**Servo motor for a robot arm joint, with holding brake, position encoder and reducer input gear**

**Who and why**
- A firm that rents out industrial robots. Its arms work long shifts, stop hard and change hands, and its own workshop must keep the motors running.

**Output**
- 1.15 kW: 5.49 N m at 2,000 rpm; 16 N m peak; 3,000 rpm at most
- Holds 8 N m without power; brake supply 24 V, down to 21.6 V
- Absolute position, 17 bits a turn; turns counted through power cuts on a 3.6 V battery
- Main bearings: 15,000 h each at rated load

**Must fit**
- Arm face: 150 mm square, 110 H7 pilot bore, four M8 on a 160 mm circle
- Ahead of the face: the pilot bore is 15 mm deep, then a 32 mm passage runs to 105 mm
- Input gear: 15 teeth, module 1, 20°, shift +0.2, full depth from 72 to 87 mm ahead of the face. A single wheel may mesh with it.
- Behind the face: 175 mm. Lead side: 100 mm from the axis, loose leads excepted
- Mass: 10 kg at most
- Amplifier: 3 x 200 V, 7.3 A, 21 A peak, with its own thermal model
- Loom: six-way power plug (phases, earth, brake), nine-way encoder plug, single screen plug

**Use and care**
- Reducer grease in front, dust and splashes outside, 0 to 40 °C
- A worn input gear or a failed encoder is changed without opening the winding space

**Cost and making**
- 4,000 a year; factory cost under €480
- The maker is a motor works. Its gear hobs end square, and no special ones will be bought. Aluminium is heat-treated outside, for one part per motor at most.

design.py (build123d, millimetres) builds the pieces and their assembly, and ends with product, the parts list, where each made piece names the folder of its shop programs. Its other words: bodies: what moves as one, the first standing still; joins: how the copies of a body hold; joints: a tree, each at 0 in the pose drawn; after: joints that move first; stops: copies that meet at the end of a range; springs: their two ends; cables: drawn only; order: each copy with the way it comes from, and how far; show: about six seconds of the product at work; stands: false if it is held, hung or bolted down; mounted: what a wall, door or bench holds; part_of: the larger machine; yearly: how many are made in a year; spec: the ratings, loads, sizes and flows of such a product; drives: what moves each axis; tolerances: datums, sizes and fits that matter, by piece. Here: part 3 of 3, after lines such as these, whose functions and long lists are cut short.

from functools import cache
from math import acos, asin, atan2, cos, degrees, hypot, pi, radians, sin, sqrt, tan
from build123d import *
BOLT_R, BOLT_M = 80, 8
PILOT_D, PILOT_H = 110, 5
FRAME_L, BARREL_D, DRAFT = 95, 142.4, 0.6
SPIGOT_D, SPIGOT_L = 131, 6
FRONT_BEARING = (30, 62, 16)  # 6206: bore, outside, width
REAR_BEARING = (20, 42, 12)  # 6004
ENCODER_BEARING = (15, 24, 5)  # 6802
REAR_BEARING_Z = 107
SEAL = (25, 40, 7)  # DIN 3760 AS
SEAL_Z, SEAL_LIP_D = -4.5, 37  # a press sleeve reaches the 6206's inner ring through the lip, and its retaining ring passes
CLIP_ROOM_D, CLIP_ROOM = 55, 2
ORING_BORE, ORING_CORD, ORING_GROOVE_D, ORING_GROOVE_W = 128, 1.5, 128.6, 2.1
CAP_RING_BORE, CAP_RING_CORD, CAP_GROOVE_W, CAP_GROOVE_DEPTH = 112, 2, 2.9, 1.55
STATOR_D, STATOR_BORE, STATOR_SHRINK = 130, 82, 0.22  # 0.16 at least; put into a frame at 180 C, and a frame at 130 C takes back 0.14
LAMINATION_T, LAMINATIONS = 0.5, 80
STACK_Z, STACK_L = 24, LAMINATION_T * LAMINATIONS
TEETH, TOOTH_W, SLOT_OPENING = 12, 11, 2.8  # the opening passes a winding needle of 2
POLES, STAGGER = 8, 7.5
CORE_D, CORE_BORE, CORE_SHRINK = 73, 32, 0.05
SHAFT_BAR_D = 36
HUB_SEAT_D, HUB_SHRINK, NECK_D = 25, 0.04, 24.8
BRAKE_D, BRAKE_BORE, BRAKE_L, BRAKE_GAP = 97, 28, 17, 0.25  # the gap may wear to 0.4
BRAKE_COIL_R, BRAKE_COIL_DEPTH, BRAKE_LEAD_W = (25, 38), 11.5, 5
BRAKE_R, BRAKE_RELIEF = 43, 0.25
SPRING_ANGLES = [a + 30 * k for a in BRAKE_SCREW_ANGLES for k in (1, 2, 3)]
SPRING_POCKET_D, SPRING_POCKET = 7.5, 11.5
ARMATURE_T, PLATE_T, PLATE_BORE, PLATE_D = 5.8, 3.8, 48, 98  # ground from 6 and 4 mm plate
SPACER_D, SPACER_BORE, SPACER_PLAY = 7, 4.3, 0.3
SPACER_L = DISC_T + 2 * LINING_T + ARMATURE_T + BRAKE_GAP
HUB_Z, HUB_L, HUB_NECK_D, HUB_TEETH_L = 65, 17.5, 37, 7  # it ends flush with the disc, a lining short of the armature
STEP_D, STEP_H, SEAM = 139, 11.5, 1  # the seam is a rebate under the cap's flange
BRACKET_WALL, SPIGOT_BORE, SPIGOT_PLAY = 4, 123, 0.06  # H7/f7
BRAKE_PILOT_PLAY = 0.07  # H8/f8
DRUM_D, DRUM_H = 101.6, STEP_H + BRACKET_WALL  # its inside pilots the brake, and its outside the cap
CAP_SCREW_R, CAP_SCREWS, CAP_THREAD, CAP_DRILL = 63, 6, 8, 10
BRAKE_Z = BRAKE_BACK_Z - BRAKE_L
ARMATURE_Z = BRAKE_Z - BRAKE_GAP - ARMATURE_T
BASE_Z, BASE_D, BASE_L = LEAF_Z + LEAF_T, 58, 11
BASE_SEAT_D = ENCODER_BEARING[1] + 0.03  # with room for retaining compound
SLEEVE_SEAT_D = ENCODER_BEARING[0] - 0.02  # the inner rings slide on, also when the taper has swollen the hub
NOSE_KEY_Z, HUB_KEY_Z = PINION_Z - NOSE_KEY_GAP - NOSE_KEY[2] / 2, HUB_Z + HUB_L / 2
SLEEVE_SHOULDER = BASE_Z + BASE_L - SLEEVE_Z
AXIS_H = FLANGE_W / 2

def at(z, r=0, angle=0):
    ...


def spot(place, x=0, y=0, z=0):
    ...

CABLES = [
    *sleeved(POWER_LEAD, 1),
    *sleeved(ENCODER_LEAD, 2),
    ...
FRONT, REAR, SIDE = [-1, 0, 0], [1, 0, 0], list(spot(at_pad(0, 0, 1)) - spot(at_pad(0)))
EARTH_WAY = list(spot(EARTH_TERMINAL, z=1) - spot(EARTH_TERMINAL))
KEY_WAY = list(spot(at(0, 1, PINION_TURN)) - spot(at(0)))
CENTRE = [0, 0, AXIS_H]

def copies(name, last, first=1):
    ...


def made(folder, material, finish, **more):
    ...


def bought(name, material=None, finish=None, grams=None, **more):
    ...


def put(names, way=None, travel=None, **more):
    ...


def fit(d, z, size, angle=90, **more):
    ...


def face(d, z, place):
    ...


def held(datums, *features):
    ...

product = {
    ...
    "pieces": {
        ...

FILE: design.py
        "Tooth insulator": made("tooth_insulator", "PBT-GF30 V0", "white plastic"),
        "Connection board": made("connection_board", "FR4", "green"),
        "Shaft": made("shaft", "steel 42CrMo4", "bright steel"),  # bought quenched and tempered
        "Rotor core": made("rotor_core", "steel C45", "steel"),
        "Pinion": made("pinion", "case-hardening steel 16MnCr5", "bright steel"),
        "Brake body": made("brake_body", "mild steel S235", "zinc steel"),
        "Brake spring": made("brake_spring", "spring steel", "steel"),
        "Brake armature": made("brake_armature", "mild steel S235", "steel"),
        "Brake plate": made("brake_plate", "mild steel S235", "steel"),
        "Brake spacer": made("brake_spacer", "stainless steel 303", "stainless steel"),
        "Brake disc": made("brake_disc", "stainless steel 304", "stainless steel"),
        "Brake hub": made("brake_hub", "steel C45", "steel"),
        "Encoder base": made("encoder_base", "aluminium 6061-T6", "aluminium"),
        "Encoder hub": made("encoder_hub", "stainless steel 303", "stainless steel"),
        "Encoder spring plate": made("encoder_spring_plate", "stainless spring steel 301", "stainless steel", flexible=True),
        "Encoder board": made("encoder_board", "FR4", "green"),
        "Stator coil": bought("enamelled copper winding wire 0.56 mm, class F, 152 turns", "copper", "copper", 45),
        "Slot liner": bought("aramid slot paper 0.25 mm, class H, cut 46 long and creased", "aramid paper", "cream plastic", 0.6),
        "Slot wedge": bought("glass-epoxy slot wedge, bevelled, 8 x 1.1 x 46", "glass fibre", "beige plastic", 0.6),
        "Rotor magnet": bought("arc magnet N40UH, R36.5 x 40 deg x 3.9 x 20", "neodymium magnet", "nickel", 12.5),
        "Magnet band": bought("glass fibre banding tape with epoxy, 0.2 mm", "glass fibre", "beige plastic", 3.7),
        "Brake coil": bought("enamelled copper winding wire 0.355 mm, 860 turns, for a brake of 10 N m, 24 V 19 W", "copper", "copper", 151),
        "Brake lining": bought("resin-bonded friction lining ring 64 x 78 x 1", "phenolic friction material", "dark brown plastic", 3),
        "Front bearing inner": bought("deep groove ball bearing 6206-2Z, 30 x 62 x 16", "bearing steel 100Cr6", "bright steel", 65),
        "Front bearing outer": bought("deep groove ball bearing 6206-2Z, 30 x 62 x 16", "bearing steel 100Cr6", "bright steel", 135),
        "Rear bearing inner": bought("BEARING 6004"),  # with non-contact seals, which keep brake dust from the encoder
        "Rear bearing outer": bought("BEARING 6004"),
        "Encoder bearing inner": bought("BEARING 6802"),
        "Encoder bearing outer": bought("BEARING 6802"),
        "Shaft seal": bought("rotary shaft seal 25 x 40 x 7, type AS, FKM", "rubber FKM", "black rubber", 11.8),
        "O-ring": bought(f"ORING {ORING_BORE}x{ORING_CORD}"),
        "Cap O-ring": bought(f"ORING {CAP_RING_BORE}x{CAP_RING_CORD}"),
        "Retainer screw seal": bought("bonded seal M4, 4.5 x 7 x 1, nitrile, self-centring", "steel, rubber NBR", "zinc steel", 0.15),
        "Wave washer": bought("wave spring washer for bearing 6004, 41.6 x 35 x 0.5, 75 N", "spring steel", "bright steel", 1.6, flexible=True),
        "Bearing shim": bought("shim ring 30 x 42 x 1, steel, DIN 988", "steel", "bright steel", 5.3),
        "Rear circlip": bought("bore circlip DIN 472 42 x 1.75, groove 44.5 x 1.85", "spring steel", "blackened spring steel", 5.4),
        "Front circlip": bought("spiral retaining ring without lugs for shaft 30, 1.5 thick, groove 28.6 x 1.6", "spring steel", "blackened spring steel", 3.6),
        "Encoder circlip": bought("shaft circlip DIN 471 15 x 1, groove 14.3 x 1.1", "spring steel", "blackened spring steel", 0.7),
        "Pinion key": bought("parallel key DIN6885 A 4 x 4 x 14, steel C45", "steel C45", "bright steel", 1.6),
        "Hub key": bought("parallel key DIN6885 A 6 x 6 x 14, steel C45", "steel C45", "bright steel", 3.6),
        "Stator pin": bought("ISO2338 3x12", finish="blackened steel"),
        "Dowel pin": bought("ISO2338 3x12"),
        "Pinion washer": bought("conical spring washer for socket screws JIS B 1251 M6, 6.4 x 10 x 1, drawn flat", "spring steel", "blackened steel", 0.4),
        # Every screw but the earth screw is set with medium thread lock.
        "Pinion screw": bought("ISO4762 M6x45", finish="blackened steel"),  # 12.9, 16.5 N m
        "Bracket screw": bought("ISO4762 M6x16", finish="blackened steel"),
        "Retainer screw": bought("ISO4762 M4x25", finish="blackened steel"),  # 1.2 N m, crosswise
        "Brake body screw": bought("ISO4762 M4x12", finish="stainless steel"),
        "Brake plate screw": bought("ISO10642 M4x20"),
        "Encoder centre screw": bought("ISO4762 M4x12", finish="stainless steel"),
        "Outlet screw": bought("ISO4762 M2.5x10", finish="blackened steel"),
        "Cap screw": bought("ISO7045 M4x10", finish="blackened steel"),
        "Saddle screw": bought("ISO7045 M4x8", finish="blackened steel"),
        "Earth screw": bought("ISO7045 M4x8"),
        "Encoder screw": bought("ISO7045 M3x5"),
        "Earth washer": bought("spring lock washer M4, DIN 127 B, 4.1 x 7.6 x 0.9", "spring steel", "zinc steel", 0.2),
        "Earth terminal": bought("crimp ring terminal M4, bare, bent 90 deg, 0.5-1.5 mm2", "copper, tinned", "tin", 0.6),
        "Lead ferrule": bought("hexagon crimp ferrule for 8 mm cable, 4 long", "copper, tinned", "tin", 0.8),
        "Standoff": bought("male-female hexagon standoff M3 x 6 + 6, 5.5 across flats, brass", "brass", "brass", 1.4, threads=[
            {"male": True, "d": 3, "pitch": 0.5, "from": [0, 0, -0.75], "to": [0, 0, -6]}, {"male": False, "d": 3, "pitch": 0.5, "from": [0, 0, 6], "to": [0, 0, 1.5]}]),
        "Code disc": bought("glass encoder code disc 39 x 15 x 1, absolute 17 bit", "glass", "clear", 3),
        "Turn count magnet": bought("ring magnet 12 x 8 x 3, magnetised across, neodymium", "neodymium magnet", "nickel", 1.4),
        "Encoder LED": bought("infrared encoder LED iC-TL85, 850 nm, TO-46 can with collimating lens, 50 mA", "steel, glass", "nickel", 0.3),
        "Encoder socket": bought("JST GH socket SM07B-GHS-TB, 7 ways, 1 A", "PA9T", "cream plastic", 0.3),
        "Board plug": bought("JST GH plug GHR-07V-S, 7 ways, 1 A", "PBT", "white plastic", 0.2),
        "Power plug": bought("keyed nylon plug, 6 ways, 6.35 pitch, with louvred high-current crimp contacts, 600 V 25 A", "pa66", "#e4d5b0 plastic", 9),
        "Encoder plug": bought("keyed nylon plug, 9 ways, 4.2 pitch, with crimp contacts", "pa66", "#d8cc9c plastic", 5),
        "Screen plug": bought("sleeved bullet plug 4 mm, crimped", "brass, pvc", "#d9c7b0 plastic", 1.5),
        "Tie saddle": bought("screw-mount cable tie saddle M4, 9.5 x 20", "pa66", "black plastic", 0.6),
        "Cable tie": bought("cable tie 2.5 x 100, nylon, 80 N", "pa66", "#e4d5b0 plastic", 0.3, flexible=True),
    },
    "bodies": {
        "stator": ["Frame-1"],
        "rotor": ["Shaft-1", "Rotor core-1", *copies("Rotor magnet", 2 * POLES), "Magnet band-1", "Front bearing inner-1", "Front circlip-1", "Rear bearing inner-1",
                  "Pinion key-1", "Pinion-1", "Pinion washer-1", "Pinion screw-1", "Hub key-1", "Brake hub-1", "Brake disc-1", *copies("Brake lining", 2),  # the disc floats along its spline
                  "Encoder hub-1", *copies("Encoder bearing inner", 2), "Encoder circlip-1", "Code disc-1", "Turn count magnet-1", "Encoder centre screw-1"],
        "armature": ["Brake armature-1"],
    },
    "joins": [
        *([f"Stator lamination-{k}", f"Stator lamination-{k + 1}", "weld"] for k in range(1, LAMINATIONS)),  # laser seams in the outer grooves
        *([name, "Frame-1", "press"] for name in copies("Stator lamination", LAMINATIONS)),  # shrunk in
        *([f"Stator coil-{k}", f"Tooth insulator-{k + half}", "tie"] for k in range(1, TEETH + 1) for half in (0, TEETH)),  # wound on
        *([f"Slot liner-{k}", f"{name}-{k}", "glue"] for k in range(1, TEETH + 1) for name in ("Stator coil", "Slot wedge")),  # the varnish that impregnates the wound stator
        *([name, "Connection board-1", "solder"] for name in copies("Stator coil", TEETH)),
        ["Stator pin-1", "Frame-1", "press"],
        ["Dowel pin-1", "Rear bracket-1", "press"],
        *([name, "Encoder base-1", "press"] for name in copies("Dowel pin", 3, 2)),
        ["Rotor core-1", "Shaft-1", "press"],
        *([name, "Rotor core-1", "glue"] for name in copies("Rotor magnet", 2 * POLES)),
        *([name, "Magnet band-1", "glue"] for name in copies("Rotor magnet", 2 * POLES)),  # wound wet, and cured
        ["Front bearing inner-1", "Shaft-1", "press"],
        ["Rear bearing inner-1", "Shaft-1", "press"],
        ["Front circlip-1", "Shaft-1", "snap"],
        ["Rear circlip-1", "Rear bracket-1", "snap"],
        ["Shaft seal-1", "Frame-1", "press"],
        ["Brake hub-1", "Shaft-1", "press"],
        ["Pinion-1", "Shaft-1", "press"],  # a self-locking taper, lightly oiled and drawn on by its screw; a puller grips behind the hub
        *([name, "Brake disc-1", "glue"] for name in copies("Brake lining", 2)),  # the lined disc is then ground to 5 within 0.02
        ["Brake coil-1", "Brake body-1", "glue"],  # potted in epoxy
        *([name, "Encoder base-1", "glue"] for name in copies("Encoder bearing outer", 2)),
        *([name, "Encoder hub-1", "glue"] for name in copies("Encoder bearing inner", 2)),  # retaining compound, cured with the hub drawn onto a master taper and 15 N of preload on the front ring
        ["Encoder hub-1", "Shaft-1", "press"],  # a self-locking taper
        ["Encoder circlip-1", "Encoder hub-1", "snap"],
        ["Code disc-1", "Encoder hub-1", "glue"],  # turned under a microscope, nudged until its track runs true to 0.003, then cured by UV light
        ["Turn count magnet-1", "Encoder hub-1", "glue"],
        ["Encoder LED-1", "Encoder base-1", "glue"],
        ["Encoder socket-1", "Encoder board-1", "solder"],
        ["Board plug-1", "Encoder socket-1", "press"],  # pushed in, and held by its own latch
        ["Encoder gland-1", "Encoder cap-1", "snap"],
        ["Lead bush-1", "Frame-1", "press"],  # its lip takes a pull on the cores
    ],

    "joints": [  # at 130 C and 21.6 V the brake's coil pulls with 830 N against springs of 420 N, and with 510 N against 400 N when the gap has worn to 0.4
        {"name": "brake release", "type": "slide", "on": "stator", "moves": "armature", "at": [ARMATURE_Z, 0, AXIS_H], "axis": REAR, "range": [0, BRAKE_GAP]},
        {"name": "shaft", "type": "hinge", "on": "stator", "moves": "rotor", "at": CENTRE, "axis": REAR, "after": {"brake release": BRAKE_GAP}},
    ],
    "stops": [
        {"joint": "brake release", "at": 0, "between": ["Brake armature-1", "Brake lining-2"]},
        {"joint": "brake release", "at": BRAKE_GAP, "between": ["Brake armature-1", "Brake body-1"]},
    ],
    "springs": [{"copy": name, "from": ["stator", list(spot(at(BRAKE_Z + SPRING_POCKET, BRAKE_R, a)))], "to": ["armature", list(spot(at(BRAKE_Z - BRAKE_GAP, BRAKE_R, a)))]}
                for name, a in zip(copies("Brake spring", len(SPRING_ANGLES)), SPRING_ANGLES)],
    "drives": [{"joint": "shaft", "by": ["Stator coil-1", "Rotor magnet-1"], "rated": 5.49, "peak": 16, "speed": 2000 * 6, "brake": True}],  # rated speed; 3,000 rpm at most
    "cables": CABLES,
    "order": [
        put("Frame-1"),
        {"group": "stator", "steps": [
            put("Stator lamination-1"),
            *(put(name, REAR, 5) for name in copies("Stator lamination", LAMINATIONS, 2)),
            put(copies("Slot liner", TEETH), REAR, 50),
            put(copies("Tooth insulator", TEETH), FRONT, 10),
            put(copies("Tooth insulator", 2 * TEETH, TEETH + 1), REAR, 10),
            put(copies("Stator coil", TEETH), in_place="wound"),
            put(copies("Slot wedge", TEETH), REAR, 55),
            put("Connection board-1", REAR, 10)]},
        put(["@stator"], REAR, 90),
        put("Stator pin-1", SIDE, 15),
        put("Earth terminal-1", EARTH_WAY, 15),
        put("Earth washer-1", EARTH_WAY, 15),
        put("Earth screw-1", EARTH_WAY, 20),
        put(["Front bearing inner-1", "Front bearing outer-1"], REAR, 100),
        put("Bearing retainer-1", REAR, 85),  # onto its two pegs, through the empty stator
        put(copies("Retainer screw seal", 4), FRONT, 10),  # each comes captive on its screw
        put(copies("Retainer screw", 4), FRONT, 35),
        {"group": "rotor", "steps": [
            put("Shaft-1"),
            put("Rotor core-1", REAR, 120),
            *(put(f"Rotor magnet-{k + 1}", FRONT if k < POLES else REAR, 25) for k in range(2 * POLES)),
            put("Magnet band-1", in_place="wound"),
            put("Hub key-1", KEY_WAY, 10),
            put("Brake hub-1", REAR, 80)]},
        put(["@rotor"], REAR, 155),  # between centres, while a sleeve backs the inner ring
        put("Front circlip-1", FRONT, 55),
        {"group": "brake", "steps": [
            put("Brake body-1"),
            put("Brake coil-1", FRONT, 15),
            put(copies("Brake spring", len(SPRING_ANGLES)), FRONT, 15),
            put(copies("Brake spacer", 3), FRONT, 10),
            put("Brake armature-1", FRONT, 15),
            {"group": "disc", "steps": [put("Brake disc-1"), put("Brake lining-1", FRONT, 5), put("Brake lining-2", REAR, 5)]},
            put(["@disc"], FRONT, 10),  # centred on a mandrel in the body's bore until the springs clamp it
            put("Brake plate-1", FRONT, 10),
            put(copies("Brake plate screw", 3), FRONT, 25)]},
        {"group": "bracket", "steps": [
            put("Rear bracket-1"),
            put("Dowel pin-1", REAR, 15),
            put("O-ring-1", FRONT, 8),
            put(["@brake"], FRONT, 25),
            put(copies("Brake body screw", 3), REAR, 30)]},
        put(["@bracket"], REAR, 70),  # the shaft is turned until its spline finds the disc
        put(copies("Bracket screw", 4), REAR, 40),
        put("Lead bush-1", SIDE, 15),  # slid down the six cores
        put(["Rear bearing inner-1", "Rear bearing outer-1"], REAR, 35),
        put("Wave washer-1", REAR, 20),
        put("Bearing shim-1", REAR, 20),
        put("Rear circlip-1", REAR, 20),
        {"group": "encoder", "steps": [
            put("Encoder base-1"),
            *(put([f"Encoder bearing inner-{k}", f"Encoder bearing outer-{k}"], way, 15) for k, way in ((1, FRONT), (2, REAR))),
            put("Encoder LED-1", FRONT, 15),
            put("Encoder hub-1", REAR, 18),
            put("Encoder circlip-1", FRONT, 6),
            put("Code disc-1", REAR, 6),
            put("Turn count magnet-1", REAR, 6),
            put("Encoder spring plate-1", FRONT, 6),
            put(copies("Encoder screw", 2), FRONT, 10),
            put(copies("Standoff", 3), REAR, 12),
            put(copies("Dowel pin", 3, 2), REAR, 12),
            {"group": "board", "steps": [put("Encoder board-1"), put("Encoder socket-1", REAR, 6)]},
            put(["@board"], REAR, 10),
            put(copies("Encoder screw", 7, 5), REAR, 12)]},
        put(["@encoder"], REAR, 20),
        put("Encoder centre screw-1", REAR, 30),
        put(copies("Encoder screw", 4, 3), REAR, 30),
        put("Cap O-ring-1", REAR, 50),
        put("Board plug-1", [0, -1, 0], 8),
        {"group": "cap", "steps": [put("Encoder cap-1"), put("Encoder gland-1", [0, -1, 0], 12)]},
        put(["@cap"], REAR, 50),
        put(copies("Cap screw", CAP_SCREWS), REAR, 60),
        put("Lead ferrule-1", SIDE, 10),
        put("Lead outlet-1", SIDE, 15),
        put(copies("Outlet screw", 2), SIDE, 20),
        put("Tie saddle-1", SIDE, 10),
        put("Saddle screw-1", SIDE, 15),
        put("Shaft seal-1", FRONT, 50),
        put("Pinion key-1", KEY_WAY, 10),
        put("Pinion-1", FRONT, 45),
        put("Pinion washer-1", FRONT, 5),
        put("Pinion screw-1", FRONT, 50),
        put(["Power plug-1", "Encoder plug-1", "Screen plug-1"], [0, 0, 1], 20),
        put("Cable tie-1", in_place="tied"),
    ],
    "show": [
        {"move": {"brake release": BRAKE_GAP}, "seconds": 0.4},
        {"move": {"shaft": 720}, "seconds": 2.6},
        {"move": {"shaft": 0}, "seconds": 2.6},
        {"move": {"brake release": 0}, "seconds": 0.4},
    ],
    "tolerances": {  # the encoder's and the pinion's taper are gauged on shaft and hub: ring and plug gauge seat within 0.1 along the axis
        "Frame": held([[0, BOLT_R - 12, 0], [PILOT_D / 2, 0, -PILOT_H / 2]],
                      fit(PILOT_D, -PILOT_H / 2, "h7", ra=1.6),
                      fit(SEAL[1], SEAL_Z - SEAL[2] / 2, "H8", position=0.05, ra=1.6),
                      fit(FRONT_BEARING[1], FRONT_BEARING[2] / 2, "H7", position=0.03, ra=0.8),
                      fit(STATOR_D, STACK_Z + STACK_L / 2, [-0.04, 0], position=0.04),  # M7
                      fit(SPIGOT_D, FRAME_L - SPIGOT_L, "H7", position=0.04),
                      face((FRONT_BEARING[1] + CLIP_ROOM_D) / 2, 0, 0.05),
                      face(SPIGOT_D + 5, FRAME_L, 0.05)),
        "Rear bracket": held([[STEP_D / 2, 0, 0], [(SPIGOT_D - SPIGOT_PLAY) / 2, 0, -1.5]],
                             *(fit(SPIGOT_D - SPIGOT_PLAY, z, [-0.02, 0.02]) for z in (-1.5, -5)),  # f7, on both sides of the O-ring
                             fit(BRAKE_D, STEP_H - 2, "H8", position=0.04),
                             fit(REAR_BEARING[1], DRUM_H, "H7", position=0.03, ra=0.8),
                             face(2 * BRAKE_COIL_R[1], STEP_H, 0.05)),
        "Stator lamination": held([], fit(STATOR_D + STATOR_SHRINK, LAMINATION_T / 2, [-0.06, 0.06], 180 / TEETH)),
        "Shaft": held([[0, (FRONT_BEARING[0] + SHAFT_BAR_D) / 4, FRONT_BEARING[2]], [0, FRONT_BEARING[0] / 2, FRONT_BEARING[2] / 2]],
                      fit(SEAL[0], SEAL_Z - SEAL[2] / 2, "h8", position=0.02, ra=0.4),
                      fit(FRONT_BEARING[0], FRONT_BEARING[2] / 2, [0, 0.011], ra=0.4),  # this and the next are k5, which starts at 0.002
                      fit(REAR_BEARING[0], REAR_BEARING_Z + REAR_BEARING[2] / 2, [0, 0.011], position=0.02, ra=0.4),
                      fit(CORE_BORE + CORE_SHRINK, STACK_Z + STACK_L / 2, "js6", position=0.02),  # s6
                      fit(HUB_SEAT_D + HUB_SHRINK, HUB_KEY_Z, "js6"),  # s6
                      face((HUB_SEAT_D + CORE_BORE) / 2, HUB_Z, 0.05),
                      face((REAR_BEARING[0] + NECK_D) / 2, REAR_BEARING_Z, 0.05)),
        "Rotor core": held([], fit(CORE_BORE, STACK_L / 2, "H7"), fit(CORE_D, STACK_L / 2, "h8")),
        "Pinion": held([]),  # its taper and the shaft's are ground to Ra 0.8, run true within 0.02, and blue over 80%
        "Brake hub": held([[0, (HUB_SEAT_D + HUB_NECK_D) / 4, 0]], fit(HUB_SEAT_D, HUB_L / 2, "H7"), face(HUB_NECK_D, HUB_L, 0.05)),
        "Brake body": held([[0, BRAKE_COIL_R[1], BRAKE_L]], fit(BRAKE_D - BRAKE_PILOT_PLAY, BRAKE_L - 2, [-0.02, 0.034]), face(BRAKE_BORE + 10, 0, 0.05)),
        "Brake armature": held([[0, BRAKE_COIL_R[0], 0]], face(2 * BRAKE_COIL_R[0], ARMATURE_T, 0.01)),
        "Brake spacer": held([[(SPACER_D + SPACER_BORE) / 4, 0, 0]], face((SPACER_D + SPACER_BORE) / 2, SPACER_L, 0.02)),
        "Encoder base": held([], *(fit(BASE_SEAT_D, z, "H7") for z in (ENCODER_BEARING[2] / 2, BASE_L - ENCODER_BEARING[2] / 2))),
        "Encoder hub": held([], fit(SLEEVE_SEAT_D, SLEEVE_SHOULDER / 2, "js7")),
    },
    "spec": {
        "grams": 9000,
        "volts": 200,
        "watts": 1150,
        "rpm": 3000,
        "loads": [{"joint": "shaft", "newton_metres": 16}],
    },
}
